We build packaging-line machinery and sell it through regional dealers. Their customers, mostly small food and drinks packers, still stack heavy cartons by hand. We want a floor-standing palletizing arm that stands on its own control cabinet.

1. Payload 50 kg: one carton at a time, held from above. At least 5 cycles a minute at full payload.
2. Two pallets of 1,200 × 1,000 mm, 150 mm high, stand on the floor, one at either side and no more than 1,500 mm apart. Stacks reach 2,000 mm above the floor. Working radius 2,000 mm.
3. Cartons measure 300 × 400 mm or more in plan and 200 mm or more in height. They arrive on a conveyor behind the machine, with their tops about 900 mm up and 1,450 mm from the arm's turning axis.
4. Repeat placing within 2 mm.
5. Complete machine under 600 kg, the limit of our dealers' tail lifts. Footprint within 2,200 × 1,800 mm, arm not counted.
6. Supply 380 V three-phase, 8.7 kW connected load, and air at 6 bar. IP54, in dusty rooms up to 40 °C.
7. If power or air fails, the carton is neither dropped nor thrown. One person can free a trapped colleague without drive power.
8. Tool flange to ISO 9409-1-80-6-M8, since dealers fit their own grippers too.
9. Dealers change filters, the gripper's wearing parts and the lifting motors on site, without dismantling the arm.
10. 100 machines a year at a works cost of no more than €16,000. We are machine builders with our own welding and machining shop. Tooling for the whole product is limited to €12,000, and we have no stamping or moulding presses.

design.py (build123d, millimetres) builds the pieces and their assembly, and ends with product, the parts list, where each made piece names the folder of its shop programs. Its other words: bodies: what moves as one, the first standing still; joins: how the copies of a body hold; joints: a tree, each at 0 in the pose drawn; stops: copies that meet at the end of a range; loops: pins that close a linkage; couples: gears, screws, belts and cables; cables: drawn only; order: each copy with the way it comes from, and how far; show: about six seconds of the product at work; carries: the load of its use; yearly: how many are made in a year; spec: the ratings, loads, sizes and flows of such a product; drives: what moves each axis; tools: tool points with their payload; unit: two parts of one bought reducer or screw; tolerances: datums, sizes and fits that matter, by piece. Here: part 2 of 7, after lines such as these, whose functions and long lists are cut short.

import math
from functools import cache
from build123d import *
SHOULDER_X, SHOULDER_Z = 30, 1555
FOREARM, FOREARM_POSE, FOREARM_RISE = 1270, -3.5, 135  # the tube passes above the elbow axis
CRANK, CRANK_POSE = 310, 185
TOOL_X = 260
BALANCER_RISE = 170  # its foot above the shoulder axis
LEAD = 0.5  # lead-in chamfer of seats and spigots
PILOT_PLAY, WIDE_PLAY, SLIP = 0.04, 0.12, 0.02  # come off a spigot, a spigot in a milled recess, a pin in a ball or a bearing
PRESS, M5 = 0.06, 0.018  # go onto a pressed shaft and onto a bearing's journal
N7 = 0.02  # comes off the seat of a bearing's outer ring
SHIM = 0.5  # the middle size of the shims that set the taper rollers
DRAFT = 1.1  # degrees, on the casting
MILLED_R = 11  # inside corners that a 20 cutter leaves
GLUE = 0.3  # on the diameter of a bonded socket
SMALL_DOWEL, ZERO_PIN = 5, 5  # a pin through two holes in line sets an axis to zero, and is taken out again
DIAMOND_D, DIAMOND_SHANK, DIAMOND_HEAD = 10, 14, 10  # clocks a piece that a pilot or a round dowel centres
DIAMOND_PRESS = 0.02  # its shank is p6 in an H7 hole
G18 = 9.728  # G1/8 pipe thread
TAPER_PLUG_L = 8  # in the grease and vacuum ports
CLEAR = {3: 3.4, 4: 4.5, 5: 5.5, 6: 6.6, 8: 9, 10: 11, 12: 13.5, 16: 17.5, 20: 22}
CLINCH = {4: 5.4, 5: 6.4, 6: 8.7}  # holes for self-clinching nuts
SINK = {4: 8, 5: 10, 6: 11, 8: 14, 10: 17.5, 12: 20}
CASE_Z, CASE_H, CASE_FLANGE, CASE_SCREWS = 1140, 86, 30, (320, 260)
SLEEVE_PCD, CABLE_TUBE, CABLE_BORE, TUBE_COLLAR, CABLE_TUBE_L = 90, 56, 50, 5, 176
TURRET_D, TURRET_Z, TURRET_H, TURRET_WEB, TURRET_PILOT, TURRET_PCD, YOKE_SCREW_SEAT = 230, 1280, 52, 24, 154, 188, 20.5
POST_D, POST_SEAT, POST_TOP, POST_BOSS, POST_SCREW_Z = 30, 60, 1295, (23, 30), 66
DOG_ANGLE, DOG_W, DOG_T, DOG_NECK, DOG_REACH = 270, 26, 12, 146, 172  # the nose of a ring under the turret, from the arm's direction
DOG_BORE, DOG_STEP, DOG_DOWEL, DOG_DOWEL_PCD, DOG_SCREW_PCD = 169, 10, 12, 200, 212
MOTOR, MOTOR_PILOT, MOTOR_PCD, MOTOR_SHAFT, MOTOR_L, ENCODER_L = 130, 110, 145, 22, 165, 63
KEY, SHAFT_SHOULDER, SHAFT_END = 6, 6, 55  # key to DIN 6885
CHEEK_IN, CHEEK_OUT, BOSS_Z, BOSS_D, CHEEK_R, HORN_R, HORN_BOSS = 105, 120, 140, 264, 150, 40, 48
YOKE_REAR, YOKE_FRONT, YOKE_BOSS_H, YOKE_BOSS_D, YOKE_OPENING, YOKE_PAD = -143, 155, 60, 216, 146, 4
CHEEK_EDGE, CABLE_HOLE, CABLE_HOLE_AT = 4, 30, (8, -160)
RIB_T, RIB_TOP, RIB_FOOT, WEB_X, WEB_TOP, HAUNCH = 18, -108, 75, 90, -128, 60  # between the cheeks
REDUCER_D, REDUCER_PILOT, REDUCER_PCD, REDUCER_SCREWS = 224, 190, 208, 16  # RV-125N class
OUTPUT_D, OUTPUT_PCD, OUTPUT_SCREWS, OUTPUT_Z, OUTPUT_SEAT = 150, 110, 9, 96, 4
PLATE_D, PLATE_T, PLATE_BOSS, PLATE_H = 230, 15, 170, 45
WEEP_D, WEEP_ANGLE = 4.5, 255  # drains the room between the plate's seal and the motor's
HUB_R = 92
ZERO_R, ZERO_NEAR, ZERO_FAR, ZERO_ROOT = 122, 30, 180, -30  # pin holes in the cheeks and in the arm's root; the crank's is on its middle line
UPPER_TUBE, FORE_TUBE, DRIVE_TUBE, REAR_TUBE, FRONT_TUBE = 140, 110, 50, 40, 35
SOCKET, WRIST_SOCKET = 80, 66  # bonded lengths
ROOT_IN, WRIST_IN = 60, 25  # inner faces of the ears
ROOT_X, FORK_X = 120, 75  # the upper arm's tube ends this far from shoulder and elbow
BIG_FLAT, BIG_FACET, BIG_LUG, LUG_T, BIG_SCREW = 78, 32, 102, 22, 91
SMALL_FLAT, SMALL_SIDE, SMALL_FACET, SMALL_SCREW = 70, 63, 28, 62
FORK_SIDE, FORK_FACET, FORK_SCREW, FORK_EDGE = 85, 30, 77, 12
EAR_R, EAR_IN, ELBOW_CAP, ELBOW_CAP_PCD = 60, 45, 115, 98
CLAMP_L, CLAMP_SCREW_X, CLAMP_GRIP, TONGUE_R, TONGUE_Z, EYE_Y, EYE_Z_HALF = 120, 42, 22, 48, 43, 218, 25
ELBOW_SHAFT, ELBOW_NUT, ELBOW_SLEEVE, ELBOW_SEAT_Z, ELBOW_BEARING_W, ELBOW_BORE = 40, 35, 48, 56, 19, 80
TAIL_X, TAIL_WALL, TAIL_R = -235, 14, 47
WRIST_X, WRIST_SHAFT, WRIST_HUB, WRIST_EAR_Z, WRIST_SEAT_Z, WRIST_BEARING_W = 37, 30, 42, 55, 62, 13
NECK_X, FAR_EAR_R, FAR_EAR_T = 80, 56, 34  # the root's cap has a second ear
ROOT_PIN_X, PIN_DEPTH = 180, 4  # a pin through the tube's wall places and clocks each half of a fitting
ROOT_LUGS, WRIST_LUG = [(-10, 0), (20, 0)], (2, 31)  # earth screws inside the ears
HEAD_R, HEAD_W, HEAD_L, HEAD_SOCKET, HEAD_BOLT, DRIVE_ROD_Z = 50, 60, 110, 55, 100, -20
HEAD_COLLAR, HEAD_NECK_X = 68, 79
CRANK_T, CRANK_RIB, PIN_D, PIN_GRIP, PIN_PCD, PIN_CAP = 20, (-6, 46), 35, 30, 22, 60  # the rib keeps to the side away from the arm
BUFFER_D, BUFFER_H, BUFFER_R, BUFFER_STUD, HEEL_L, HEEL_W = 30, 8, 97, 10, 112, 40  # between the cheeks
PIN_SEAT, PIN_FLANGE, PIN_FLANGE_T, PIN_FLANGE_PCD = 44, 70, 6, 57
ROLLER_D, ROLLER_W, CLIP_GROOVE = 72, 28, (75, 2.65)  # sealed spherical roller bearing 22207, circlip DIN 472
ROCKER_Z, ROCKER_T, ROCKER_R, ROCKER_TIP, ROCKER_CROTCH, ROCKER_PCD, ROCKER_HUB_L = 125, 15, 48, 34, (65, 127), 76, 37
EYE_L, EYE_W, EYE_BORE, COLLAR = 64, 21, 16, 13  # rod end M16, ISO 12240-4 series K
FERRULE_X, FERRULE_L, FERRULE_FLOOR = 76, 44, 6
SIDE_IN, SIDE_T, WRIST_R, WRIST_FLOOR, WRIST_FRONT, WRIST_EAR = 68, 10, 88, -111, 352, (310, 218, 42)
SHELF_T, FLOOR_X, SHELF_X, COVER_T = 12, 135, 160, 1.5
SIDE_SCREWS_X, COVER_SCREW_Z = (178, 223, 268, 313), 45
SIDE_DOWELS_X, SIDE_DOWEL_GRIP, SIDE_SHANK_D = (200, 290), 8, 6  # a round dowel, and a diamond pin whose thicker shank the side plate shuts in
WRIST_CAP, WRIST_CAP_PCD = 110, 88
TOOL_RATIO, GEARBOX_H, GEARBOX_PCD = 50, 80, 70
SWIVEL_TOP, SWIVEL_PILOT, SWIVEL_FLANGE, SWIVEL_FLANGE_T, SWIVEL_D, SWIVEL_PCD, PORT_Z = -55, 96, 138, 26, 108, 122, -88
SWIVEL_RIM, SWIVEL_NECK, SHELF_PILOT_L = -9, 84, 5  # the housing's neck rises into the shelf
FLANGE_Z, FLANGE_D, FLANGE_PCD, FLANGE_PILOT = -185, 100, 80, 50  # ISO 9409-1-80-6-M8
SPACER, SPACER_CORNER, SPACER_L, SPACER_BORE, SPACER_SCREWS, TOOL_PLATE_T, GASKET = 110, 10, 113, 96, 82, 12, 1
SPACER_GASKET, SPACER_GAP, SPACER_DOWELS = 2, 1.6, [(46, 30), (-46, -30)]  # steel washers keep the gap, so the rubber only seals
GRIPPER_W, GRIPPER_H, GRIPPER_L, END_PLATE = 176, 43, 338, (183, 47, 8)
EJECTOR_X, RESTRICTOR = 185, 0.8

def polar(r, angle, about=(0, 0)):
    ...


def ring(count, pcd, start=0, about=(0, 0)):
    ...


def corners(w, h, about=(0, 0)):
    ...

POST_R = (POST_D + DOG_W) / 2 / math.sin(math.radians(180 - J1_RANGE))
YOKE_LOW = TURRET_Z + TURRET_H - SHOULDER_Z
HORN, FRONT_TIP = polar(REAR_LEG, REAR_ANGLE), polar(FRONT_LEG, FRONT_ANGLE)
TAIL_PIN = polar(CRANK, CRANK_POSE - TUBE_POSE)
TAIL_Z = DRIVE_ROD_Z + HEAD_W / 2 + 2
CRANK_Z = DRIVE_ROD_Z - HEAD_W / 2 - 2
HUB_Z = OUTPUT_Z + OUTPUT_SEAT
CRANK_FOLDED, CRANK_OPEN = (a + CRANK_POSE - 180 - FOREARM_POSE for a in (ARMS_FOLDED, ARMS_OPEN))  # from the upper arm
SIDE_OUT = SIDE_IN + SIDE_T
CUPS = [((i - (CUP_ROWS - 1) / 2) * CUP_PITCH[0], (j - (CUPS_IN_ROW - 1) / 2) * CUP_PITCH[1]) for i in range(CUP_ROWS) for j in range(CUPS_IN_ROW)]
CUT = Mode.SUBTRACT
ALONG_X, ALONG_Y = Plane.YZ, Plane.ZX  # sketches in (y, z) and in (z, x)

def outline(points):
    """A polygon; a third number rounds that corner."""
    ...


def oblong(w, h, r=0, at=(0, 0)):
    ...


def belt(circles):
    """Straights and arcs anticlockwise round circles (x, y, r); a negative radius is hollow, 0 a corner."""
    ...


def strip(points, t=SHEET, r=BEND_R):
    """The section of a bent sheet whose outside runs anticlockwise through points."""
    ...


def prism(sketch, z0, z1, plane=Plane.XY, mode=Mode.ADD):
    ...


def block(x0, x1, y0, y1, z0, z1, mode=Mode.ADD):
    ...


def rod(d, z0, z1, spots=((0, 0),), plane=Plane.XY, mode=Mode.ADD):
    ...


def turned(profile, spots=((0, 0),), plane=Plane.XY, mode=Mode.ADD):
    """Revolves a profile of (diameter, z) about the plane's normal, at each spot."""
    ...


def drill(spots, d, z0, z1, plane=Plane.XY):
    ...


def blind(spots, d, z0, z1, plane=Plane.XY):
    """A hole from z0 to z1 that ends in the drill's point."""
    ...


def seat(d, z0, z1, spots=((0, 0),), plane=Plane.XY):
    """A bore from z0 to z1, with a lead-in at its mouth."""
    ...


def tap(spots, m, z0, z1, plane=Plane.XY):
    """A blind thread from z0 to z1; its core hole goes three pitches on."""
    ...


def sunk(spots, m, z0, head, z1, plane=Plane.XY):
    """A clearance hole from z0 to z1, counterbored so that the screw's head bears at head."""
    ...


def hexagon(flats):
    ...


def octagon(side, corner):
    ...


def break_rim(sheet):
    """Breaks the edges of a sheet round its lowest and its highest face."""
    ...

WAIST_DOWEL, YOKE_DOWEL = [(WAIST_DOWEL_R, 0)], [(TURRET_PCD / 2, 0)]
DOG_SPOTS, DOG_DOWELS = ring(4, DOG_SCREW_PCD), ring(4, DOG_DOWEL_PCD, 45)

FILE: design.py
@cache
def make_stop_dog():
    """A ring whose nose meets the post at either end of the waist's range, and has the hole for the zero pin. Four dowels take the blow."""
    flare = DOG_NECK - DOG_BORE / 2
    half = [(DOG_BORE / 2, DOG_W / 2 + flare), (DOG_NECK, DOG_W / 2, 20), (DOG_REACH, DOG_W / 2, 3)]
    with BuildPart() as dog:
        rod(TURRET_D, 0, DOG_T)
        prism(outline([(p[0], -p[1], *p[2:]) for p in half] + half[::-1]), 0, DOG_T)
        drill([(0, 0)], DOG_BORE, 0, DOG_T)
        drill(DOG_DOWELS, DOG_DOWEL, 0, DOG_T)
        drill(DOG_SPOTS, CLEAR[6], 0, DOG_T)
        drill([(POST_R, 0)], ZERO_PIN, 0, DOG_T)
    return dog.part


# The post is struck 58 above its seat. It stays straight under J1's peak torque (14 kN of 16), and bends at 27 kN: a crash at full speed, 370 J,
# moves it 14 mm, or 5 of the blind sector's 20 degrees. Even at 40 kN its seat bears 220 MPa of 276, the dog's neck 305 of 355, and each dowel 220 in shear.
@cache
def make_stop_post():
    """Soft steel that takes up a crash by bending; it is then drawn out and replaced."""
    top = POST_TOP - CASE_Z - CASE_H
    with BuildPart() as post:
        turned([(0, -POST_SEAT), (POST_D - SLIP, -POST_SEAT, 1), (POST_D - SLIP, top, 1), (0, top)])
    return post.part


SEAL_LAND = CABLE_TUBE - 0.1


@cache
def make_cable_tube():
    """The lip seal runs on its hardened and ground foot, which has a lead-in of 20 degrees to ISO 6194."""
    low, rise = -CABLE_TUBE_L, 2 / math.tan(math.radians(20))
    with BuildPart() as tube:
        turned([(CABLE_BORE, low, LEAD), (SEAL_LAND - 4, low), (SEAL_LAND, low + rise), (SEAL_LAND, -20), (CABLE_TUBE + PRESS, -19), (CABLE_TUBE + PRESS, 0),
                (CABLE_TUBE + 4, 0), (CABLE_TUBE + 4, TUBE_COLLAR, LEAD), (CABLE_BORE, TUBE_COLLAR, 1.5)])
    return tube.part


# ======== Shoulder

def cheek_outline(near):
    """At the parting plane, where the draft makes it 2 larger all round."""
    front = [(YOKE_REAR - 2, YOKE_LOW - 10, 0), (YOKE_FRONT + 2, YOKE_LOW - 10, 0), (YOKE_FRONT - CHEEK_R, 0, CHEEK_R + 2)]
    if near:
        return belt(front + [(-120, 2 * CHEEK_R, 2 - CHEEK_R), (*HORN, HORN_R + 2), (YOKE_REAR - CHEEK_R, -135, 2 - CHEEK_R)])
    return belt(front + [(0, BALANCER_RISE, HORN[1] + HORN_R + 2 - BALANCER_RISE), (YOKE_REAR + CHEEK_R, 0, CHEEK_R + 2)])


def raised_boss(d, blend, side):
    """The half section of a boss on a cheek, blended into it."""
    r, rise = d / 2, BOSS_Z - CHEEK_OUT
    with BuildSketch(Plane.XZ) as sketch:
        with BuildLine():
            Polyline((r + blend, side * CHEEK_OUT), (r + blend, side * (CHEEK_OUT - 2)), (0, side * (CHEEK_OUT - 2)), (0, side * BOSS_Z), (r - 1, side * BOSS_Z), (r, side * (BOSS_Z - rise + blend)))
            RadiusArc((r, side * (CHEEK_OUT + blend)), (r + blend, side * CHEEK_OUT), -side * blend)
        make_face()
    return sketch.sketch


WAIST_IN_YOKE = [(0, -SHOULDER_X)]
TIE_HOLES = [(CABLE_HOLE_AT[0] + 28, CABLE_HOLE_AT[1] + s * 7) for s in (-1, 1)]  # for the cables' tie
DRAIN_HOLES = [(s * z, x) for s in (-1, 1) for z, x in ((88, YOKE_REAR + 10), (88, 70), (88, 130), (30, 130))]  # also for the fixture


@cache
def yoke_casting():
    wall, low = CHEEK_OUT - CHEEK_IN, YOKE_LOW
    with BuildPart() as casting:
        for side in (1, -1):
            extrude(cheek_outline(side > 0), amount=CHEEK_OUT, dir=(0, 0, side), taper=DRAFT)
        fillet([e for e in casting.edges() if abs(e.center().Z) > CHEEK_OUT - 0.1], CHEEK_EDGE)
        sole, crown = low + YOKE_PAD, CHEEK_OUT * math.tan(math.radians(DRAFT))
        prism(strip([(300, CHEEK_OUT), (sole, CHEEK_OUT), (sole - crown, 0), (sole, -CHEEK_OUT), (300, -CHEEK_OUT)], wall, 8), -400, 200, ALONG_X, Mode.INTERSECT)
        for side, spot, blend in ((1, HORN, 10), (-1, (0, BALANCER_RISE), 6)):
            revolve(raised_boss(BOSS_D, blend, side), Axis.Z)
            with Locations(spot):
                add(revolve(raised_boss(HORN_BOSS, 6, side), Axis.Z, mode=Mode.PRIVATE))
        rod(YOKE_BOSS_D, low, low + YOKE_BOSS_H, WAIST_IN_YOKE, ALONG_Y)
        # Arm and crank hang inward from their reducers: a web across the front and a rib under each seat keep the cheeks upright.
        prism(oblong(WEB_TOP + HAUNCH - sole - 5, 2 * CHEEK_IN, 0, ((WEB_TOP + HAUNCH + sole + 5) / 2, 0)) - oblong(300, 2 * CHEEK_IN + 2, HAUNCH, (WEB_TOP + 150, 0)), WEB_X, WEB_X + RIB_T, ALONG_X)
        blend = [(RIB_T / 2 + 8, -5), (RIB_T / 2 + 8, 0), (RIB_T / 2, 0, 7), (RIB_T / 2, 10)]
        prism(Pos(WEB_X + RIB_T / 2, sole + wall - crown - 0.2) * outline(blend + [(-p[0], *p[1:]) for p in blend[::-1]]), -CHEEK_IN, CHEEK_IN)
        for side in (1, -1):
            rib = [(low + YOKE_BOSS_H, side * RIB_FOOT), (RIB_TOP, side * CHEEK_IN), (low + YOKE_BOSS_H, side * CHEEK_IN)]
            prism(outline(rib), -SHOULDER_X - RIB_T / 2, -SHOULDER_X + RIB_T / 2, ALONG_X)
        drill(WAIST_IN_YOKE, YOKE_OPENING, low, low + YOKE_BOSS_H, ALONG_Y)
    return casting.part


@cache
def make_yoke():
    with BuildPart() as yoke:
        add(yoke_casting())
        for side, spot, zero in ((1, HORN, ZERO_NEAR), (-1, (0, BALANCER_RISE), ZERO_FAR)):
            seat(REDUCER_D + 1, side * BOSS_Z, side * CHEEK_OUT)
            seat(REDUCER_PILOT, side * CHEEK_OUT, side * CHEEK_IN)
            drill(ring(REDUCER_SCREWS, REDUCER_PCD), 8, side * CHEEK_OUT, side * CHEEK_IN)
            tap([polar(ZERO_R, 90 + s * 12) for s in (-1, 1)], 4, side * BOSS_Z, side * (BOSS_Z - 8))  # spare
            drill([polar(ZERO_R, zero)], ZERO_PIN, side * BOSS_Z, side * CHEEK_IN)
            drill([spot], EYE_BORE, side * BOSS_Z, side * CHEEK_IN)
            drill([CABLE_HOLE_AT], CABLE_HOLE, side * BOSS_Z, side * 40)
            drill(TIE_HOLES, 4.5, side * BOSS_Z, side * CHEEK_IN)
        seat(TURRET_PILOT, YOKE_LOW, YOKE_LOW + 8, WAIST_IN_YOKE, ALONG_Y)
        tap(ring(8, TURRET_PCD, 22.5, WAIST_IN_YOKE[0]), 10, YOKE_LOW, YOKE_LOW + 21, ALONG_Y)
        blind([(0, YOKE_DOWEL[0][0] - SHOULDER_X)], 10, YOKE_LOW, YOKE_LOW + 13, ALONG_Y)
        drill(DRAIN_HOLES, 6, YOKE_LOW, YOKE_LOW + YOKE_BOSS_H, ALONG_Y)
    return yoke.part


GREASE_PORTS = ring(2, 145, 90)  # to fill and to drain
# Every fourth screw bears on the reducer itself, which so stays fast without the motor plate.
CASE_SCREW_SPOTS = ring(REDUCER_SCREWS, REDUCER_PCD)[2::4]
PLATE_SCREW_SPOTS = [spot for spot in ring(REDUCER_SCREWS, REDUCER_PCD) if spot not in CASE_SCREW_SPOTS]


@cache
def make_motor_plate():
    with BuildPart() as plate:
        turned([(REDUCER_PILOT, 0, 1), (PLATE_D, 0, LEAD), (PLATE_D, PLATE_T, 1), (PLATE_BOSS, PLATE_T), (PLATE_BOSS, PLATE_H, 1), (MOTOR_PILOT, PLATE_H, LEAD),
                (MOTOR_PILOT, PLATE_H - 7), (52, PLATE_H - 7, LEAD), (52, PLATE_H - 14), (44, PLATE_H - 14), (44, 21), (154, 21), (154, 8), (REDUCER_PILOT, 8)])
        sunk(PLATE_SCREW_SPOTS, 8, PLATE_T, 6, 0)
        drill(CASE_SCREW_SPOTS, SINK[8], PLATE_T, 0)
        tap(ring(4, MOTOR_PCD, 45), 8, PLATE_H, PLATE_H - 14)
        drill(GREASE_PORTS, 6, PLATE_H, 21)
        drill([(0, PLATE_H - WEEP_D)], WEEP_D, MOTOR_PILOT / 2 - 1, PLATE_BOSS / 2, ALONG_X.rotated((0, 0, WEEP_ANGLE)))
        drill(ring(2, REDUCER_PCD, 90 + 180 / REDUCER_SCREWS), 6, PLATE_T, 0)  # for jack screws
    return plate.part


OUTPUT_SPOTS, OUTPUT_DOWEL = ring(OUTPUT_SCREWS, OUTPUT_PCD, 270), [polar(OUTPUT_PCD / 2, 90)]
CRANK_PINS, PIN_FLANGE_Z = [(CRANK, 0), (0, 0)], CRANK_Z - PIN_GRIP


def pin_spots(about=(0, 0)):
    return ring(6, PIN_FLANGE_PCD, 0, about)


@cache
def make_crank():
    """One pin carries the drive rod. The other, on its axis, carries the upper arm's far ear, so that both cheeks share the arm.
    Its rib meets one buffer as the arms fold, its heel the other as they open."""
    inner, hub = CRANK_T - HUB_Z, 144
    with BuildPart() as crank:
        prism(belt([(0, 0, HUB_R), (CRANK, 0, HEAD_R)]), -HUB_Z, inner)
        with BuildSketch(Plane.XY.offset(inner)) as ridge:
            Circle(hub / 2)
            add(oblong(CRANK, CRANK_RIB[1] - CRANK_RIB[0], 0, (CRANK / 2, sum(CRANK_RIB) / 2)))
            with Locations(CRANK_PINS[0]):
                Circle(HEAD_R - 1)
            fillet([v for v in ridge.vertices() if min(abs(v.Y - y) for y in CRANK_RIB) < 0.01], MILLED_R)
            add(oblong(HEEL_L, HEEL_W, 3, (HEEL_L / 2, -CRANK_RIB[0] - HEEL_W / 2)), rotation=-CRANK_FOLDED - CRANK_OPEN)
            fillet([v for v in ridge.vertices() if v.X < 0 and abs(math.hypot(v.X, v.Y) - hub / 2) < 0.01], MILLED_R)
        extrude(amount=CRANK_Z - inner)
        seat(OUTPUT_D, -HUB_Z, -OUTPUT_Z)
        tap(OUTPUT_SPOTS, 12, -OUTPUT_Z, 24 - OUTPUT_Z)
        drill(OUTPUT_DOWEL, DIAMOND_D, -OUTPUT_Z, DIAMOND_SHANK - OUTPUT_Z)
        drill([(ZERO_R, 0)], ZERO_PIN, -HUB_Z, 10 - HUB_Z)
        drill(CRANK_PINS, PIN_FLANGE + 2, -HUB_Z, PIN_FLANGE_Z)
        seat(PIN_SEAT, PIN_FLANGE_Z, CRANK_Z, CRANK_PINS)
        for pin in CRANK_PINS:
            tap(pin_spots(pin), 5, PIN_FLANGE_Z, PIN_FLANGE_Z + 13)
    return crank.part


# ======== Arm fittings: halves that are screwed together round a bonded carbon tube

def big_socket(x0, x1):
    """Half a socket for the upper arm's tube, on the near side of z = 0."""
    half = [(BIG_LUG, 0), (BIG_LUG, LUG_T), (BIG_FLAT, LUG_T), (BIG_FLAT, BIG_FACET), (BIG_FACET, BIG_FLAT)]
    prism(outline(half + [(-p[0], *p[1:]) for p in half[::-1]]), x0, x1, ALONG_X)
    drill([(0, 0)], UPPER_TUBE + GLUE, x0, x1, ALONG_X)


def small_socket(x0, x1, y=0, wall=0, step=0):
    """Half a socket for the forearm's tube; wall closes it at x0, and step raises its lower side to meet a leg."""
    half = [(SMALL_FLAT, 0), (SMALL_FLAT, SMALL_FACET), (SMALL_FACET, SMALL_SIDE)]
    foot = SMALL_FLAT - (step - SMALL_FACET) * (SMALL_FLAT - SMALL_FACET) / (SMALL_SIDE - SMALL_FACET)
    lower = half if not step else [half[0], (SMALL_FLAT, step)] + ([(foot, step, MILLED_R), half[2]] if step < SMALL_SIDE else [])
    prism(outline([(y + u, v) for u, v in half] + [(y - p[0], *p[1:]) for p in lower[::-1]]), x0 - wall, x1, ALONG_X)
    drill([(y, 0)], FORE_TUBE + GLUE, x0, x1, ALONG_X)


FORK_PIN_X, TAIL_PIN_X, WRIST_PIN_X = -FORK_X - SOCKET / 2, TAIL_X + SOCKET / 2, -WRIST_X - WRIST_SOCKET / 2
FORK_DOWELS, ROOT_DOWELS = [(FORK_PIN_X, s * FORK_SCREW) for s in (-1, 1)], [((NECK_X + ROOT_X) / 2, s * 85) for s in (-1, 1)]


def pin_hole(tube, x, y=0, depth=PIN_DEPTH):
    """For the tube's pin, in the crown of a socket; only the root's comes through."""
    drill([(x, y)], SMALL_DOWEL, tube / 2 - 1, (tube + GLUE) / 2 + depth)


def socket_spots(x0, *ys, length=SOCKET):
    return [(x, y) for y in ys for x in (x0 + 20, x0 + length - 20)]

@cache
def make_arm_root():
    inner, neck = ROOT_IN, NECK_X
    with BuildPart() as root:
        prism(belt([(ROOT_X, -BIG_FLAT, 0), (ROOT_X, BIG_FLAT, 0), (0, 0, HUB_R)]), 0, HUB_Z)
        big_socket(ROOT_X, ROOT_X + SOCKET)
        block(neck, ROOT_X, -BIG_LUG, BIG_LUG, 0, LUG_T)
        notch = [(-110, 110), (neck, 110), (neck, 35, 12), (ROOT_X, 35)]  # the cables pass here
        prism(outline([(p[0], -p[1], *p[2:]) for p in notch] + notch[::-1]), 0, inner, mode=CUT)
        seat(OUTPUT_D, HUB_Z, OUTPUT_Z)
        drill(OUTPUT_SPOTS, 12, OUTPUT_Z, inner)
        drill(OUTPUT_DOWEL, DIAMOND_D, OUTPUT_Z, inner)
        drill(socket_spots(ROOT_X, -BIG_SCREW, BIG_SCREW), 8, 0, LUG_T)
        drill(ROOT_DOWELS[:1], 10, 0, 12.5)
        drill(ROOT_DOWELS[1:], DIAMOND_D, 0, DIAMOND_SHANK)
        pin_hole(UPPER_TUBE, ROOT_PIN_X, depth=10)
        drill([polar(ZERO_R, ZERO_ROOT)], ZERO_PIN, HUB_Z, HUB_Z - 10)
        tap(ROOT_LUGS, 6, inner, inner + 12)
    return root.part


def on_flank(x, side):
    """A place on a flank of the post that carries the buffers; their faces lie flat on the crank when it arrives."""
    return polar(BUFFER_H - CRANK_RIB[0], side * (CRANK_FOLDED - 90), polar(x, side * CRANK_FOLDED))


BUFFER_SEATS = [Plane((*on_flank(BUFFER_R, s), BIG_FLAT - BUFFER_D / 2), x_dir=(0, 0, 1), z_dir=(*polar(1, s * (CRANK_FOLDED + 90)), 0)) for s in (-1, 1)]


@cache
def make_root_cap():
    """Its ear runs on the crank's middle pin, in the drive rod's plane, and has a post with a buffer on each flank."""
    near, far = BUFFER_R - BUFFER_D / 2 - 1, BUFFER_R + BUFFER_D / 2 + 3
    with BuildPart() as cap:
        prism(belt([(ROOT_X, -BIG_FLAT, 0), (ROOT_X, BIG_FLAT, 0), (0, 0, FAR_EAR_R)]), 0, FAR_EAR_T)
        big_socket(ROOT_X, ROOT_X + SOCKET)
        block(NECK_X, ROOT_X, -BIG_LUG, BIG_LUG, 0, LUG_T)
        fillet([e for e in cap.edges().filter_by(Axis.Z) if abs(e.center().X - NECK_X) < 0.1 and abs(e.center().Y) < BIG_FLAT], MILLED_R)
        prism(outline([(*on_flank(x, s), 1.5) for x, s in ((near, -1), (far, -1), (far, 1), (near, 1))]), FAR_EAR_T, BIG_FLAT)
        for flank in BUFFER_SEATS:
            tap([(0, 0)], 6, 0, -BUFFER_STUD - 2, flank)
        seat(ROLLER_D - N7, FAR_EAR_T, FAR_EAR_T - ROLLER_W - 1)
        drill([(0, 0)], ROLLER_D - 8, 0, FAR_EAR_T)
        drill(socket_spots(ROOT_X, -BIG_SCREW, BIG_SCREW), CLEAR[8], 0, LUG_T)
        drill(ROOT_DOWELS[1:], 10, 0, 12.5)
        drill(ROOT_DOWELS[:1], DIAMOND_D, 0, DIAMOND_HEAD + 0.5)
        pin_hole(UPPER_TUBE, ROOT_PIN_X)
    return cap.part


@cache
def make_fork_half():
    """Two alike carry the elbow's bearings: each has one side tapped and one drilled clear. Two dowels keep their bores in line."""
    start, half = -FORK_X - SOCKET, [(FORK_SIDE, 0), (FORK_SIDE, FORK_FACET), (BIG_FACET, BIG_FLAT)]
    with BuildPart() as fork:
        prism(outline(half + [(-y, z) for y, z in half[::-1]]), start, -FORK_X, ALONG_X)
        drill([(0, 0)], UPPER_TUBE + GLUE, start, -FORK_X, ALONG_X)
        rounded = outline([(start, -FORK_SIDE), (-FORK_X, -FORK_SIDE, FORK_EDGE), (-FORK_X, FORK_SIDE, FORK_EDGE), (start, FORK_SIDE)])
        prism(rounded, 0, BIG_FLAT, mode=Mode.INTERSECT)  # the cables pass this edge when the arms are folded
        prism(belt([(-FORK_X, EAR_R + 10, 0), (-FORK_X, -EAR_R - 10, 0), (0, 0, EAR_R)]), EAR_IN, BIG_FLAT)
        seat(ELBOW_BORE, BIG_FLAT, EAR_IN)
        tap(ring(16, ELBOW_CAP_PCD), 4, BIG_FLAT, BIG_FLAT - 10)
        sunk(socket_spots(start, -FORK_SCREW), 6, BIG_FLAT, CLAMP_GRIP, 0)
        tap(socket_spots(start, FORK_SCREW), 6, 0, 16)
        drill(FORK_DOWELS, SMALL_DOWEL, 0, 8.5)
        pin_hole(UPPER_TUBE, FORK_PIN_X)
    return fork.part


@cache
def make_elbow_cap():
    """Holds the cup of a 32008 and a shaft seal. It slides out with both."""
    mouth, floor, spigot = ELBOW_SEAT_Z - 1 - BIG_FLAT, ELBOW_SEAT_Z + ELBOW_BEARING_W - BIG_FLAT, ELBOW_BORE - PILOT_PLAY
    with BuildPart() as cap:
        turned([(68 - N7, mouth, LEAD), (spigot, mouth, LEAD), (spigot, SHIM), (ELBOW_CAP, SHIM), (ELBOW_CAP, 8, 1), (62, 8, LEAD), (62, 1), (54, 1), (54, -1), (60, -1), (60, floor), (68 - N7, floor)])
        sunk(ring(16, ELBOW_CAP_PCD), 4, 8, 3.5, 0)
    return cap.part


@cache
def make_elbow_shim():
    """Under the cap's flange, where it sets the taper rollers"""
    with BuildPart() as shim:
        rod(ELBOW_CAP - 1, 0, SHIM)
        drill([(0, 0)], ELBOW_BORE + 0.5, 0, SHIM)
        drill(ring(16, ELBOW_CAP_PCD), CLEAR[4], 0, SHIM)
    return shim.part


def clamp_spots(x):
    return [(x, FOREARM_RISE + s * SMALL_SCREW) for s in (-1, 1)]


ELBOW_DOWELS, WRIST_DOWELS = [(0, 42), (0, FOREARM_RISE + SMALL_SCREW)], [(WRIST_PIN_X, s * SMALL_SCREW) for s in (-1, 1)]


@cache
def make_elbow_half():
    """Two alike make the forearm's tongue; two dowels keep their bores in line."""
    x, low, high = CLAMP_L / 2, FOREARM_RISE - SMALL_FLAT, FOREARM_RISE + SMALL_FLAT
    with BuildPart() as half:
        prism(belt([(x, low, 0), (-x, low, 0), (0, 0, TONGUE_R)]), 0, TONGUE_Z)
        prism(belt([(-x, high - 1, 0), (x, high - 1, 0), (x, high, 0), (35, high + 12, -12), (0, EYE_Y, 22), (-35, high + 12, -12), (-x, high, 0)]), 0, EYE_Z_HALF)
        small_socket(-x, x, FOREARM_RISE, step=TONGUE_Z)
        for face in (0, TONGUE_Z):
            seat(ELBOW_SHAFT, face, TONGUE_Z / 2)
        drill(ELBOW_DOWELS, SMALL_DOWEL, 0, 8.5)
        drill([(0, EYE_Y)], CLEAR[10], 0, EYE_Z_HALF)
        sunk(clamp_spots(CLAMP_SCREW_X), 6, SMALL_SIDE, CLAMP_GRIP, 0)
        tap(clamp_spots(-CLAMP_SCREW_X), 6, 0, 16)
        pin_hole(FORE_TUBE, 0, FOREARM_RISE)
    return half.part


ROCKER_SEAT_Z, SHAFT_END_PCD = 104, 17
SLEEVE_L, CONE_END = ELBOW_SEAT_Z - TONGUE_Z, ELBOW_SEAT_Z + ELBOW_BEARING_W
ELBOW_NUT_Z = -CONE_END - SLEEVE_L
ELBOW_THREAD = (ELBOW_NUT_Z - 13, ELBOW_NUT_Z + 0.5)


@cache
def make_elbow_sleeve():
    """A spacer on the elbow shaft, and the land of a lip seal"""
    with BuildPart() as sleeve:
        turned([(ELBOW_SHAFT, 0, LEAD), (ELBOW_SLEEVE, 0, LEAD), (ELBOW_SLEEVE, SLEEVE_L, LEAD), (ELBOW_SHAFT, SLEEVE_L, LEAD)])
    return sleeve.part


@cache
def make_elbow_shaft():
    """Slides in from the near side once both arms are bonded; its nut clamps cones, sleeves and tongue against its collar.
    It carries the rocker at its near end and the balancer's eye at its far end"""
    m, eye, end, (tip, run_out), collar = ELBOW_NUT, -BOSS_Z - COLLAR, ROCKER_SEAT_Z + 23.5, ELBOW_THREAD, CONE_END + SLEEVE_L
    with BuildPart() as shaft:
        turned([(0, eye - EYE_W + 0.3), (EYE_BORE - SLIP, eye - EYE_W + 0.3, LEAD), (EYE_BORE - SLIP, eye), (24, eye, 1), (24, tip - 16), (m - 4, tip), (m, tip, 1), (m, run_out),
                (m - 2.5, run_out), (m - 2.5, run_out + 3), (ELBOW_SHAFT - SLIP, run_out + 3, LEAD), (ELBOW_SHAFT - SLIP, CONE_END), (ELBOW_SLEEVE, CONE_END, LEAD),
                (ELBOW_SLEEVE, collar, 1), (36, collar), (36, ROCKER_SEAT_Z), (30 + M5, ROCKER_SEAT_Z), (30 + M5, end, LEAD), (0, end)])
        tap([(0, 0)], 8, eye - EYE_W + 0.3, eye - 5)
        tap(ring(4, SHAFT_END_PCD), 4, end, end - 10)
    return shaft.part


TAIL_SPOTS = socket_spots(TAIL_X, FOREARM_RISE - SMALL_SCREW, FOREARM_RISE + SMALL_SCREW)


def tail_half(inner, outer):
    """Half a socket with one leg of the fork that straddles the drive rod's head."""
    low, front, rear = FOREARM_RISE - SMALL_FLAT, TAIL_X + SOCKET, TAIL_X - TAIL_WALL
    prism(belt([(front, low, 0), (front, low + 12, 0), (rear, low + 12, 0), (rear - 12, low + 4, -12), (*TAIL_PIN, TAIL_R)]), inner, outer)
    small_socket(TAIL_X, TAIL_X + SOCKET, FOREARM_RISE, TAIL_WALL, outer)
    pin_hole(FORE_TUBE, TAIL_PIN_X, FOREARM_RISE)


@cache
def make_tail():
    with BuildPart() as tail:
        tail_half(TAIL_Z, TAIL_Z + PIN_GRIP)
        seat(PIN_SEAT, TAIL_Z + PIN_GRIP, TAIL_Z, [TAIL_PIN])
        tap(pin_spots(TAIL_PIN), 5, TAIL_Z + PIN_GRIP, TAIL_Z + PIN_GRIP - 13)
        tap(TAIL_SPOTS, 6, 0, 16)
    return tail.part


@cache
def make_tail_cap():
    """The pin's cap centres in its leg."""
    with BuildPart() as cap:
        tail_half(-CRANK_Z, SMALL_SIDE)
        seat(PIN_CAP, SMALL_SIDE, -CRANK_Z, [TAIL_PIN])
        sunk(TAIL_SPOTS, 6, SMALL_SIDE, CLAMP_GRIP, 0)
        mirror(about=Plane.XZ, mode=Mode.REPLACE)
    return cap.part


@cache
def make_wrist_half():
    """Two alike, dowelled to each other, hold the wrist shaft; the cables pass between their ears, over the hub."""
    start = -WRIST_X - WRIST_SOCKET
    with BuildPart() as half:
        prism(belt([(-WRIST_X, SMALL_FLAT, 0), (-WRIST_X, -SMALL_FLAT, 0), (0, 0, 40)]), WRIST_IN, WRIST_EAR_Z)
        small_socket(start, -WRIST_X)
        rod(WRIST_HUB, 0, WRIST_IN)
        rod(37, WRIST_EAR_Z, WRIST_SEAT_Z)  # bears on the bearing's inner ring
        for face in (0, WRIST_SEAT_Z):
            seat(WRIST_SHAFT, face, WRIST_SEAT_Z / 2)
        drill(WRIST_DOWELS, SMALL_DOWEL, 0, 8.5)
        sunk(socket_spots(start, SMALL_SCREW, length=WRIST_SOCKET), 6, SMALL_SIDE, CLAMP_GRIP, 0)
        tap(socket_spots(start, -SMALL_SCREW, length=WRIST_SOCKET), 6, 0, 16)
        pin_hole(FORE_TUBE, WRIST_PIN_X)
        tap([WRIST_LUG], 6, WRIST_IN, WRIST_IN + 12)
    return half.part


WRIST_DISC_Z = WRIST_SEAT_Z + WRIST_BEARING_W
WRIST_END = WRIST_DISC_Z - 0.3


@cache
def make_wrist_shaft():
    """Slides in from either side once the forearm is bonded; the discs on its ends clamp both inner rings against the hub."""
    with BuildPart() as shaft:
        turned([(0, -WRIST_END), (WRIST_SHAFT - SLIP, -WRIST_END, LEAD), (WRIST_SHAFT - SLIP, WRIST_END, LEAD), (0, WRIST_END)])
        for s in (-1, 1):
            tap(ring(4, SHAFT_END_PCD), 4, s * WRIST_END, s * (WRIST_END - 10))
    return shaft.part


# ======== Drive rod, rocker and levelling rods

@cache
def make_rod_head():
    """One self-aligning bearing, between a shoulder and a circlip; the socket ends in a collar."""
    z, ring_z = HEAD_W / 2, ROLLER_W / 2
    flank = [(HEAD_L, HEAD_COLLAR / 2, 0), (HEAD_NECK_X + 13, HEAD_COLLAR / 2 - 9, 9), (HEAD_NECK_X, z + MILLED_R, -MILLED_R)]
    with BuildPart() as head:
        prism(belt([*flank, (0, 0, HEAD_R), *[(x, -y, r) for x, y, r in flank[::-1]]]), -z, z)
        fillet([e for e in head.edges() if abs(e.center().Z) > z - 0.1 and e.center().X < HEAD_L - 0.1], 8)
        seat(ROLLER_D - N7, -z, ring_z)
        seat(ROLLER_D - 8, z, ring_z)
        drill([(0, 0)], CLIP_GROOVE[0], -ring_z, -ring_z - CLIP_GROOVE[1])
        seat(DRIVE_TUBE + GLUE, HEAD_L, HEAD_L - HEAD_SOCKET, plane=ALONG_X)
        drill([(0, HEAD_BOLT)], 8.2, -HEAD_R, HEAD_R, ALONG_Y)
    return head.part


PIN_SHOULDER = PIN_GRIP + 2 + (HEAD_W - ROLLER_W) / 2
PIN_L = PIN_SHOULDER + ROLLER_W - 0.3
PIN_CAP_L = (HEAD_W - ROLLER_W) / 2 + 11


@cache
def make_rod_pin():
    """Slides in by hand and is screwed fast by its flange; its step bears on the bearing's inner ring."""
    with BuildPart() as pin:
        turned([(0, -PIN_FLANGE_T), (PIN_FLANGE, -PIN_FLANGE_T, LEAD), (PIN_FLANGE, 0), (PIN_SEAT - SLIP, 0), (PIN_SEAT - SLIP, PIN_SHOULDER, LEAD), (PIN_D - SLIP, PIN_SHOULDER),
                (PIN_D - SLIP, PIN_L, 1), (0, PIN_L)])
        drill(pin_spots(), CLEAR[5], -PIN_FLANGE_T, 0)
        tap(ring(4, PIN_PCD), 5, PIN_L, PIN_L - 16)
    return pin.part


@cache
def make_pin_cap():
    with BuildPart() as cap:
        turned([(0, 0), (PIN_SEAT, 0, LEAD), (PIN_SEAT, PIN_CAP_L - 10), (PIN_CAP - PILOT_PLAY, PIN_CAP_L - 10, LEAD), (PIN_CAP - PILOT_PLAY, PIN_CAP_L, 1), (0, PIN_CAP_L)])
        sunk(ring(4, PIN_PCD), 5, PIN_CAP_L, PIN_CAP_L - 5.5, 0)
    return cap.part


@cache
def make_rocker():
    with BuildPart() as rocker:
        prism(belt([(0, 0, ROCKER_R), (*FRONT_TIP, ROCKER_TIP), (ROCKER_CROTCH[0], ROCKER_CROTCH[1] + 12, -12), (*HORN, ROCKER_TIP)]), 0, ROCKER_T)
        seat(62, 0, 2.8)  # bearing 3206
        drill([(0, 0)], 52, 2.8, ROCKER_T)
        sunk(ring(8, ROCKER_PCD), 4, ROCKER_T, ROCKER_T - 4.5, 0)
        drill([HORN, FRONT_TIP], EYE_BORE, 0, ROCKER_T)
    return rocker.part


@cache
def make_rocker_hub():
    floor = ROCKER_SEAT_Z - ROCKER_Z
    with BuildPart() as hub:
        turned([(42, -ROCKER_HUB_L + 2), (90, -ROCKER_HUB_L + 2, 1), (90, 0, LEAD), (62, 0, LEAD), (62, floor), (55, floor), (55, floor - 3), (42, floor - 3)])
        tap(ring(8, ROCKER_PCD), 4, 0, -12)
    return hub.part


@cache
def make_rocker_cap():
    with BuildPart() as cap:
        turned([(0, 0), (38, 0), (38, 2), (50, 2), (50, 16, 1), (0, 16)])
        sunk(ring(4, SHAFT_END_PCD), 4, 16, 11.5, 0)
    return cap.part


STUD_L = 26


@cache
def make_link_pin():
    """M16 stud, collar with spanner flats, seat for a rod end's ball."""
    end = COLLAR + EYE_W - 0.3
    with BuildPart() as pin:
        turned([(0, -STUD_L), (16, -STUD_L, 1.5), (16, -4), (13, -4), (13, 0), (26, 0), (26, COLLAR, 2), (EYE_BORE - SLIP, COLLAR), (EYE_BORE - SLIP, end, LEAD), (0, end)])
        for s in (-1, 1):
            block(s * 11, s * 20, -20, 20, 3, COLLAR, CUT)
        tap([(0, 0)], 8, end, end - 16)
    return pin.part


def ferrule(tube):
    """Bonded over a rod's end; its M16 stud takes the rod end and the lock nut."""
    turned([(0, -32), (16, -32, 1.5), (16, -4), (13, -4), (13, 0), (tube + 5, 0, 2), (tube + 5, FERRULE_L, LEAD), (tube + GLUE, FERRULE_L, LEAD), (tube + GLUE, FERRULE_FLOOR), (0, FERRULE_FLOOR)])


@cache
def make_rear_ferrule():
    with BuildPart() as end:
        ferrule(REAR_TUBE)
    return end.part


@cache
def make_front_ferrule():
    with BuildPart() as end:
        ferrule(FRONT_TUBE)
    return end.part


# ======== Wrist. Pieces on the tool axis stand upright, z = 0 at the height of the wrist pivot.

SIDE_SPOTS = [(x, y) for y in (0, WRIST_FLOOR + SHELF_T / 2) for x in SIDE_SCREWS_X]
SIDE_DOWELS = [(x, WRIST_FLOOR + SHELF_T / 2) for x in SIDE_DOWELS_X]
PLATE_END = WRIST_FRONT - 1 - COVER_T


@cache
def make_wrist_side():
    with BuildPart() as side:
        prism(belt([(0, 0, WRIST_R), (FLOOR_X, WRIST_FLOOR + 30, 30), (WRIST_FRONT - 2, WRIST_FLOOR + 2, 2), WRIST_EAR]), 0, SIDE_T)
        drill([(0, 0)], 70, 0, SIDE_T)
        drill(ring(8, WRIST_CAP_PCD), 4, 0, SIDE_T)
        drill(SIDE_SPOTS, CLEAR[5], 0, SIDE_T)
        drill(SIDE_DOWELS, SMALL_DOWEL, 0, SIDE_T)
        drill([FRONT_TIP], EYE_BORE, 0, SIDE_T)
    return side.part


def cross_plate(start):
    """A plate between the wrist's sides, about the tool axis, tapped in three edges."""
    block(start - TOOL_X, PLATE_END - TOOL_X, -SIDE_IN, SIDE_IN, 0, SHELF_T)
    for s in (-1, 1):
        tap([(SHELF_T / 2, x - TOOL_X) for x in SIDE_SCREWS_X], 5, s * SIDE_IN, s * (SIDE_IN - 11), ALONG_Y)
    tap([(s * COVER_SCREW_Z, SHELF_T / 2) for s in (-1, 1)], 4, PLATE_END - TOOL_X, PLATE_END - TOOL_X - 10, ALONG_X)


@cache
def make_wrist_floor():
    with BuildPart() as floor:
        cross_plate(FLOOR_X)
        for s in (-1, 1):
            for x, d in zip(SIDE_DOWELS_X, (SMALL_DOWEL, SIDE_SHANK_D)):
                blind([(SHELF_T / 2, x - TOOL_X)], d, s * SIDE_IN, s * (SIDE_IN - SIDE_DOWEL_GRIP), ALONG_Y)
        seat(SWIVEL_PILOT, 0, SHELF_T)
        drill(ring(4, SWIVEL_PCD, 45), 6, 0, SHELF_T)
    return floor.part


EJECTOR_SPOTS = [(EJECTOR_X - TOOL_X, s * 42) for s in (-1, 1)]


@cache
def make_wrist_shelf():
    """Sits on the swivel housing's neck, not on dowels in the sides, so that gearbox and spindle share one pilot. Its side screws are tightened last."""
    rim = SWIVEL_RIM + SHELF_T / 2
    with BuildPart() as shelf:
        cross_plate(SHELF_X)
        rod(SWIVEL_D, rim - SHELF_PILOT_L, 0)
        seat(SWIVEL_PILOT, rim - SHELF_PILOT_L, rim)
        seat(60, SHELF_T, rim)
        drill(ring(4, GEARBOX_PCD, 45), CLEAR[6], rim, SHELF_T)
        drill(EJECTOR_SPOTS, 4, 0, SHELF_T)
        drill([(EJECTOR_X - TOOL_X, 15)], 14, 0, SHELF_T)  # vacuum hose
    return shelf.part


COVER_SPOTS = [(y, s * COVER_SCREW_Z) for y in (0, WRIST_FLOOR + SHELF_T / 2) for s in (-1, 1)]


@cache
def wrist_cover_as_bent():
    """Closes the front and the top"""
    x, top = PLATE_END + COVER_T, 232
    with BuildPart() as cover:
        prism(strip([(x, WRIST_FLOOR), (x, top), (250, top), polar(-50, 28, (250, top))], COVER_T, 3), 0.5 - SIDE_IN, SIDE_IN - 0.5)
        drill(COVER_SPOTS, CLEAR[4], PLATE_END, x, ALONG_X)
    return cover.part


@cache
def make_wrist_cover():
    with BuildPart() as cover:
        add(wrist_cover_as_bent())
        break_rim(cover)
    return cover.part


@cache
def make_wrist_housing():
    """For a sealed ball bearing, which needs no setting and doesn't spread the sides."""
    inner, floor = WRIST_SEAT_Z - 1 - SIDE_OUT, WRIST_DISC_Z - SIDE_OUT
    with BuildPart() as housing:
        turned([(55 - N7, inner, LEAD), (70 - PILOT_PLAY, inner, LEAD), (70 - PILOT_PLAY, 0), (WRIST_CAP, 0), (WRIST_CAP, 8, 1), (41, 8, LEAD), (41, floor + 2), (48, floor + 2), (48, floor), (55 - N7, floor)])  # bearing 6006
        sunk(ring(8, WRIST_CAP_PCD), 4, 8, 3.5, 0)
    return housing.part


@cache
def make_wrist_disc():
    with BuildPart() as disc:
        turned([(0, 0), (40, 0, LEAD), (40, 12, 1), (0, 12)])
        sunk(ring(4, SHAFT_END_PCD), 4, 12, 7.5, 0)
    return disc.part


SEAL_D, LOWER_BEARING_Z, TOOL_ZERO_Z, SET_SCREW_Z = 45, -168, -178, -25
PORT_SEAT, PORT_FACE = 18, SWIVEL_PILOT / 2 - 1.5
SWIVEL_LOW, SWIVEL_UNDER = FLANGE_Z + 1, WRIST_FLOOR - SWIVEL_FLANGE_T
SWIVEL = [(FLANGE_D + 2, SWIVEL_LOW, LEAD), (SWIVEL_D, SWIVEL_LOW, 1), (SWIVEL_D, SWIVEL_UNDER), (SWIVEL_FLANGE, SWIVEL_UNDER, 1), (SWIVEL_FLANGE, WRIST_FLOOR, LEAD),
          (SWIVEL_PILOT - PILOT_PLAY, WRIST_FLOOR), (SWIVEL_PILOT - PILOT_PLAY, SWIVEL_RIM, LEAD), (SWIVEL_NECK, SWIVEL_RIM, LEAD), (SWIVEL_NECK, SWIVEL_TOP),
          (68 - N7, SWIVEL_TOP, LEAD), (68 - N7, SWIVEL_TOP - 15), (60, SWIVEL_TOP - 15),
          (60, SWIVEL_TOP - 17), (SEAL_D, SWIVEL_TOP - 17, LEAD), (SEAL_D, PORT_Z - 18, 1.5), (70, PORT_Z - 18), (70, LOWER_BEARING_Z + 16), (80 - N7, LOWER_BEARING_Z + 16),
          (80 - N7, LOWER_BEARING_Z - 2, LEAD), (FLANGE_D + 2, LOWER_BEARING_Z - 2)]
PORT_RELIEF = [(SEAL_D, PORT_Z + 7.6), (SEAL_D + 3, PORT_Z + 5), (SEAL_D + 3, PORT_Z - 5), (SEAL_D, PORT_Z - 7.6)]  # keeps the upper O-ring off the port's edge


@cache
def make_swivel_housing():
    """Carries the spindle's bearings, feeds it the vacuum, and centres the gearbox's shelf on its neck."""
    with BuildPart() as housing:
        turned(SWIVEL)
        turned(PORT_RELIEF, mode=CUT)
        sunk(ring(4, SWIVEL_PCD, 45), 6, SWIVEL_UNDER, SWIVEL_UNDER + 7, WRIST_FLOOR)
        drill([(0, PORT_Z)], 8.8, -SWIVEL_PILOT / 2, 0, ALONG_X)
        drill([(0, PORT_Z)], G18, -PORT_FACE, 10 - PORT_FACE, ALONG_X)
        drill([(0, PORT_Z)], PORT_SEAT, -SWIVEL_PILOT / 2, -PORT_FACE, ALONG_X)  # flat for the fitting's seal, ISO 1179-1
        drill([(0, TOOL_ZERO_Z)], ZERO_PIN, -SWIVEL_D, 0, ALONG_X)
        drill([(0, SET_SCREW_Z)], 10, -SWIVEL_D, 0, ALONG_X)  # for the spindle's set screw and its key
    return housing.part


SPINDLE_TOP, TOOL_DOWEL = -10, [(FLANGE_PCD / 2, 0)]
SEAL_GROOVES, SEAL_ROOT = (PORT_Z - 11, PORT_Z + 11), 39.6  # 10% of squeeze, as they turn
SOCKET_END, KEYWAY_END, SPINDLE_KEYWAY, KEY_RUN_OUT = SPINDLE_TOP - 33, SPINDLE_TOP - 28, 12.8, 6.5


@cache
def make_spindle():
    d, bearing = SEAL_D - 0.1, SWIVEL_TOP - 15
    groove = lambda z, w, root: [(d, z - w / 2), (root, z - w / 2), (root, z + w / 2), (d, z + w / 2)]
    with BuildPart() as spindle:
        turned([(FLANGE_PILOT, FLANGE_Z, LEAD), (FLANGE_D, FLANGE_Z, LEAD), (FLANGE_D, FLANGE_Z + 13, LEAD), (58, FLANGE_Z + 13), (58, LOWER_BEARING_Z), (50 + M5, LOWER_BEARING_Z),
                (50 + M5, LOWER_BEARING_Z + 18, LEAD), (d, LOWER_BEARING_Z + 18), *groove(SEAL_GROOVES[0], 4, SEAL_ROOT), *groove(PORT_Z, 8, 39), *groove(SEAL_GROOVES[1], 4, SEAL_ROOT),
                (d, bearing), (40, bearing), (40, SWIVEL_TOP - 1), (37.5, SWIVEL_TOP - 1), (37.5, SWIVEL_TOP + 2), (40, SWIVEL_TOP + 2), (40, SWIVEL_TOP + 13, 1), (36, SWIVEL_TOP + 13),
                (36, SPINDLE_TOP, LEAD), (20, SPINDLE_TOP, LEAD), (20, SOCKET_END), (0, SOCKET_END), (0, PORT_Z + 10.2), (14, PORT_Z + 6), (14, FLANGE_Z + 6), (FLANGE_PILOT, FLANGE_Z + 6)])
        block(0, SPINDLE_KEYWAY, -KEY / 2, KEY / 2, KEYWAY_END, SPINDLE_TOP, CUT)  # for the gearbox's key, DIN 6885
        drill([(0, KEYWAY_END)], KEY_RUN_OUT, 0, 30, ALONG_X)  # the slotting tool runs out here
        blind([(0, TOOL_ZERO_Z)], ZERO_PIN, -FLANGE_D, 6 - FLANGE_D / 2, ALONG_X)
        drill([(0, SET_SCREW_Z)], 6, -30, 0, ALONG_X)
        drill([(0, PORT_Z)], 7, 0, 30, ALONG_X)
        drill(ring(6, FLANGE_PCD, 30), 8, FLANGE_Z, FLANGE_Z + 13)
        drill(TOOL_DOWEL, 8, FLANGE_Z, FLANGE_Z + 13)
    return spindle.part


# ======== Gripper

SPACER_SPOTS = corners(SPACER_SCREWS, SPACER_SCREWS)


@cache
def make_tool_plate():
    with BuildPart() as plate:
        prism(outline(octagon(SPACER, SPACER_CORNER)), -TOOL_PLATE_T, 0)
        turned([(0, 0), (FLANGE_PILOT - WIDE_PLAY, 0), (FLANGE_PILOT - WIDE_PLAY, 5.8, LEAD), (0, 5.8)])
        drill([(0, 0)], 22, 5.8, 3.6)  # O-ring
        drill([(0, 0)], 12, 3.6, -TOOL_PLATE_T)
        drill(ring(6, FLANGE_PCD, 30), CLEAR[8], 0, -TOOL_PLATE_T)
        drill(TOOL_DOWEL, 8, 0, -7)
        sunk(SPACER_SPOTS, 6, 0, -6.5, -TOOL_PLATE_T)
        drill(SPACER_DOWELS, SMALL_DOWEL, -TOOL_PLATE_T, 7.5 - TOOL_PLATE_T)
    return plate.part


@cache
def make_spacer():
    with BuildPart() as spacer:
        prism(outline(octagon(SPACER, SPACER_CORNER)), 0, SPACER_L)
        drill([(0, 0)], SPACER_BORE, 0, SPACER_L)
        tap(SPACER_SPOTS, 6, 0, 16)
        tap(SPACER_SPOTS, 6, SPACER_L, SPACER_L - 16)
        blind(SPACER_DOWELS, SMALL_DOWEL, 0, 8)
        blind(SPACER_DOWELS, SMALL_DOWEL, SPACER_L, SPACER_L - 8)
    return spacer.part


@cache
def make_spacer_gasket():
    """Its corner holes go round the washers."""
    with BuildPart() as gasket:
        prism(outline(octagon(SPACER, SPACER_CORNER)), 0, SPACER_GASKET)
        drill([(0, 0)], SPACER_BORE, 0, SPACER_GASKET)
        drill(SPACER_SPOTS, 12.4, 0, SPACER_GASKET)
        drill(SPACER_DOWELS, SMALL_DOWEL + 0.2, 0, SPACER_GASKET)
    return gasket.part


CHANNELS = [(s * x, w) for s in (-1, 1) for x, w in ((19, 32), (62, 28))]  # middle and width
CHANNEL_H = 23
END_SPOTS = [(s * SPACER_SCREWS / 2, 0) for s in (-1, 1)]
END_CORNERS = corners(GRIPPER_W - 12, GRIPPER_H - 12)
END_PORTS = [(s * 20, 0) for s in (-1, 1)]
GRIPPER_SIDE = [(GRIPPER_W / 2 - deep, GRIPPER_H / 2 - down) for deep, down in ((0, GRIPPER_H), (0, 16), (3, 16), (3, 12), (0, 12), (0, 0))]
GRIPPER_SECTION = GRIPPER_SIDE + [(-x, y) for x, y in GRIPPER_SIDE[::-1]]  # an extrusion with a slot in each side

@cache
def make_gripper_body():
    """Along z, its cups toward -y; a slot under the spacer joins its four channels."""
    y, z = GRIPPER_H / 2, GRIPPER_L / 2
    with BuildPart() as body:
        prism(outline(GRIPPER_SECTION), -z, z)
        for middle, width in CHANNELS:
            prism(oblong(width, CHANNEL_H, 3, (middle, 0)), -z, z, mode=CUT)
        prism(oblong(16, SPACER - 6, 7.9), y, 0, ALONG_Y, CUT)
        drill([(v, u) for u, v in CUPS], G18, -y, -CHANNEL_H / 2 + 3, ALONG_Y)
        drill(SPACER_SPOTS, CLEAR[6], -y, y, ALONG_Y)
        blind([(-v, u) for u, v in SPACER_DOWELS], SMALL_DOWEL, y, y - 6.5, ALONG_Y)
        for s in (-1, 1):
            tap(END_SPOTS, 6, s * z, s * (z - 14))
            tap(END_CORNERS, 4, s * z, s * (z - 10))
    return body.part


@cache
def make_end_plate():
    w, h, t = END_PLATE
    with BuildPart() as plate:
        prism(oblong(w, h, 3), 0, t)
        drill(END_SPOTS, CLEAR[6], 0, t)
        sunk(END_CORNERS, 4, t, t - 4.5, 0)
        drill(END_PORTS, G18, 0, t)  # spare ports G1/8, for taper plugs
    return plate.part


@cache
def make_end_gasket():
    with BuildPart() as gasket:
        prism(oblong(GRIPPER_W, GRIPPER_H, 1), 0, GASKET)
        for middle, width in CHANNELS:
            prism(oblong(width, CHANNEL_H, 3, (middle, 0)), 0, GASKET, mode=CUT)
        drill(END_SPOTS, CLEAR[6], 0, GASKET)
        drill(END_CORNERS, CLEAR[4], 0, GASKET)
    return gasket.part


# ======== Standard parts

KEY_SIZE = {3: 2.5, 4: 3, 5: 4, 6: 5, 8: 6, 10: 8, 12: 10, 16: 14}
HEAD_D = {3: 5.5, 4: 7, 5: 8.5, 6: 10, 8: 13, 10: 16, 12: 18, 16: 24}


def shank(m, length):
    return [(0, -length), (m, -length, min(0.6, 0.12 * m)), (m, 0)]


@cache
def socket_screw(m, length):
    with BuildPart() as screw:
        turned(shank(m, length) + [(HEAD_D[m], 0), (HEAD_D[m], m, 0.1 * m), (0, m)])
        prism(hexagon(KEY_SIZE[m]), 0.45 * m, m, mode=CUT)
    return screw.part


@cache
def button_screw(m, length):
    d, h = {4: 7.6, 5: 9.5, 6: 10.5, 8: 14}[m], 0.55 * m
    with BuildPart() as screw:
        turned(shank(m, length) + [(d, 0), (d, 0.15 * h), (0.9 * d, 0.4 * h), (0.65 * d, 0.8 * h), (0.42 * d, h), (0, h)])
        prism(hexagon(0.6 * m), 0.3 * h, h, mode=CUT)
    return screw.part


@cache
def countersunk_screw(m, length):
    with BuildPart() as screw:
        turned(shank(m, length)[:2] + [(m, -0.62 * m), (2.24 * m, 0), (0, 0)])
        prism(hexagon(0.6 * m), -0.44 * m, 0, mode=CUT)
    return screw.part


@cache
def hex_bolt(m, length):
    with BuildPart() as bolt:
        turned(shank(m, length) + [(0, 0)])
        prism(hexagon(HEAD_D[m]), 0, 0.66 * m)
    return bolt.part


@cache
def set_screw(m, length):
    with BuildPart() as screw:
        turned(shank(m, length) + [(0, 0)])
        prism(hexagon(m / 2), -0.39 * length, 0, mode=CUT)
    return screw.part


@cache
def taper_plug(d, key):
    """Its thread tapers 1:16, and so draws tight and seals in a parallel port; it is drawn at its nominal diameter"""
    with BuildPart() as plug:
        turned(shank(d, TAPER_PLUG_L) + [(0, 0)])
        prism(hexagon(key), -TAPER_PLUG_L / 2, 0, mode=CUT)
    return plug.part


@cache
def nut(m, flats, height):
    across = flats / math.cos(math.pi / 6)
    with BuildPart() as part:
        turned([(m, 0), (across + 0.2, 0, (across - flats) * 0.4), (across + 0.2, height, (across - flats) * 0.4), (m, height)])
        prism(hexagon(flats), 0, height, mode=Mode.INTERSECT)
    return part.part


@cache
def bush(bore, d, height):
    """A washer, a shaft seal or a standoff."""
    with BuildPart() as part:
        turned([(bore, 0), (d, 0), (d, height), (bore, height)])
    return part.part


@cache
def clinch_nut(m):
    d, height = {4: (7.9, 2), 5: (8.7, 2), 6: (11, 4)}[m]
    with BuildPart() as part:
        turned([(m, -0.9), (CLINCH[m], -0.9), (CLINCH[m], 0), (d, 0), (d, height), (m, height)])
    return part.part


@cache
def dowel(d, length):
    with BuildPart() as pin:
        turned([(0, 0), (d, 0, d / 10), (d, length, d / 10), (0, length)])
    return pin.part


@cache
def diamond_pin(shank_d, shank, d, proud):
    """Its two lands stand across the line to the pilot or round dowel, so that it clocks the piece and gives along that line."""
    top, tight, head, land = shank + proud, shank_d + DIAMOND_PRESS, d - SLIP, d / 5
    with BuildPart() as pin:
        turned([(0, 0), (tight, 0, d / 10), (tight, shank), (head, shank), (head, top, d / 10), (0, top)])
        x, y = math.sqrt(head**2 - land**2) / 2, land / 2
        flank, crest = polar(1, -30, (x, y)), y + x * math.tan(math.radians(30))
        for s in (-1, 1):
            relief = [(flank[0], s * flank[1]), (flank[0], s * d), (-flank[0], s * d), (-flank[0], s * flank[1]), (0, s * crest)]
            prism(outline(relief[::s]), shank, top, mode=CUT)
    return pin.part


@cache
def o_ring(bore, cord):
    with BuildPart() as part:
        Torus((bore + cord) / 2, cord / 2)
    return part.part
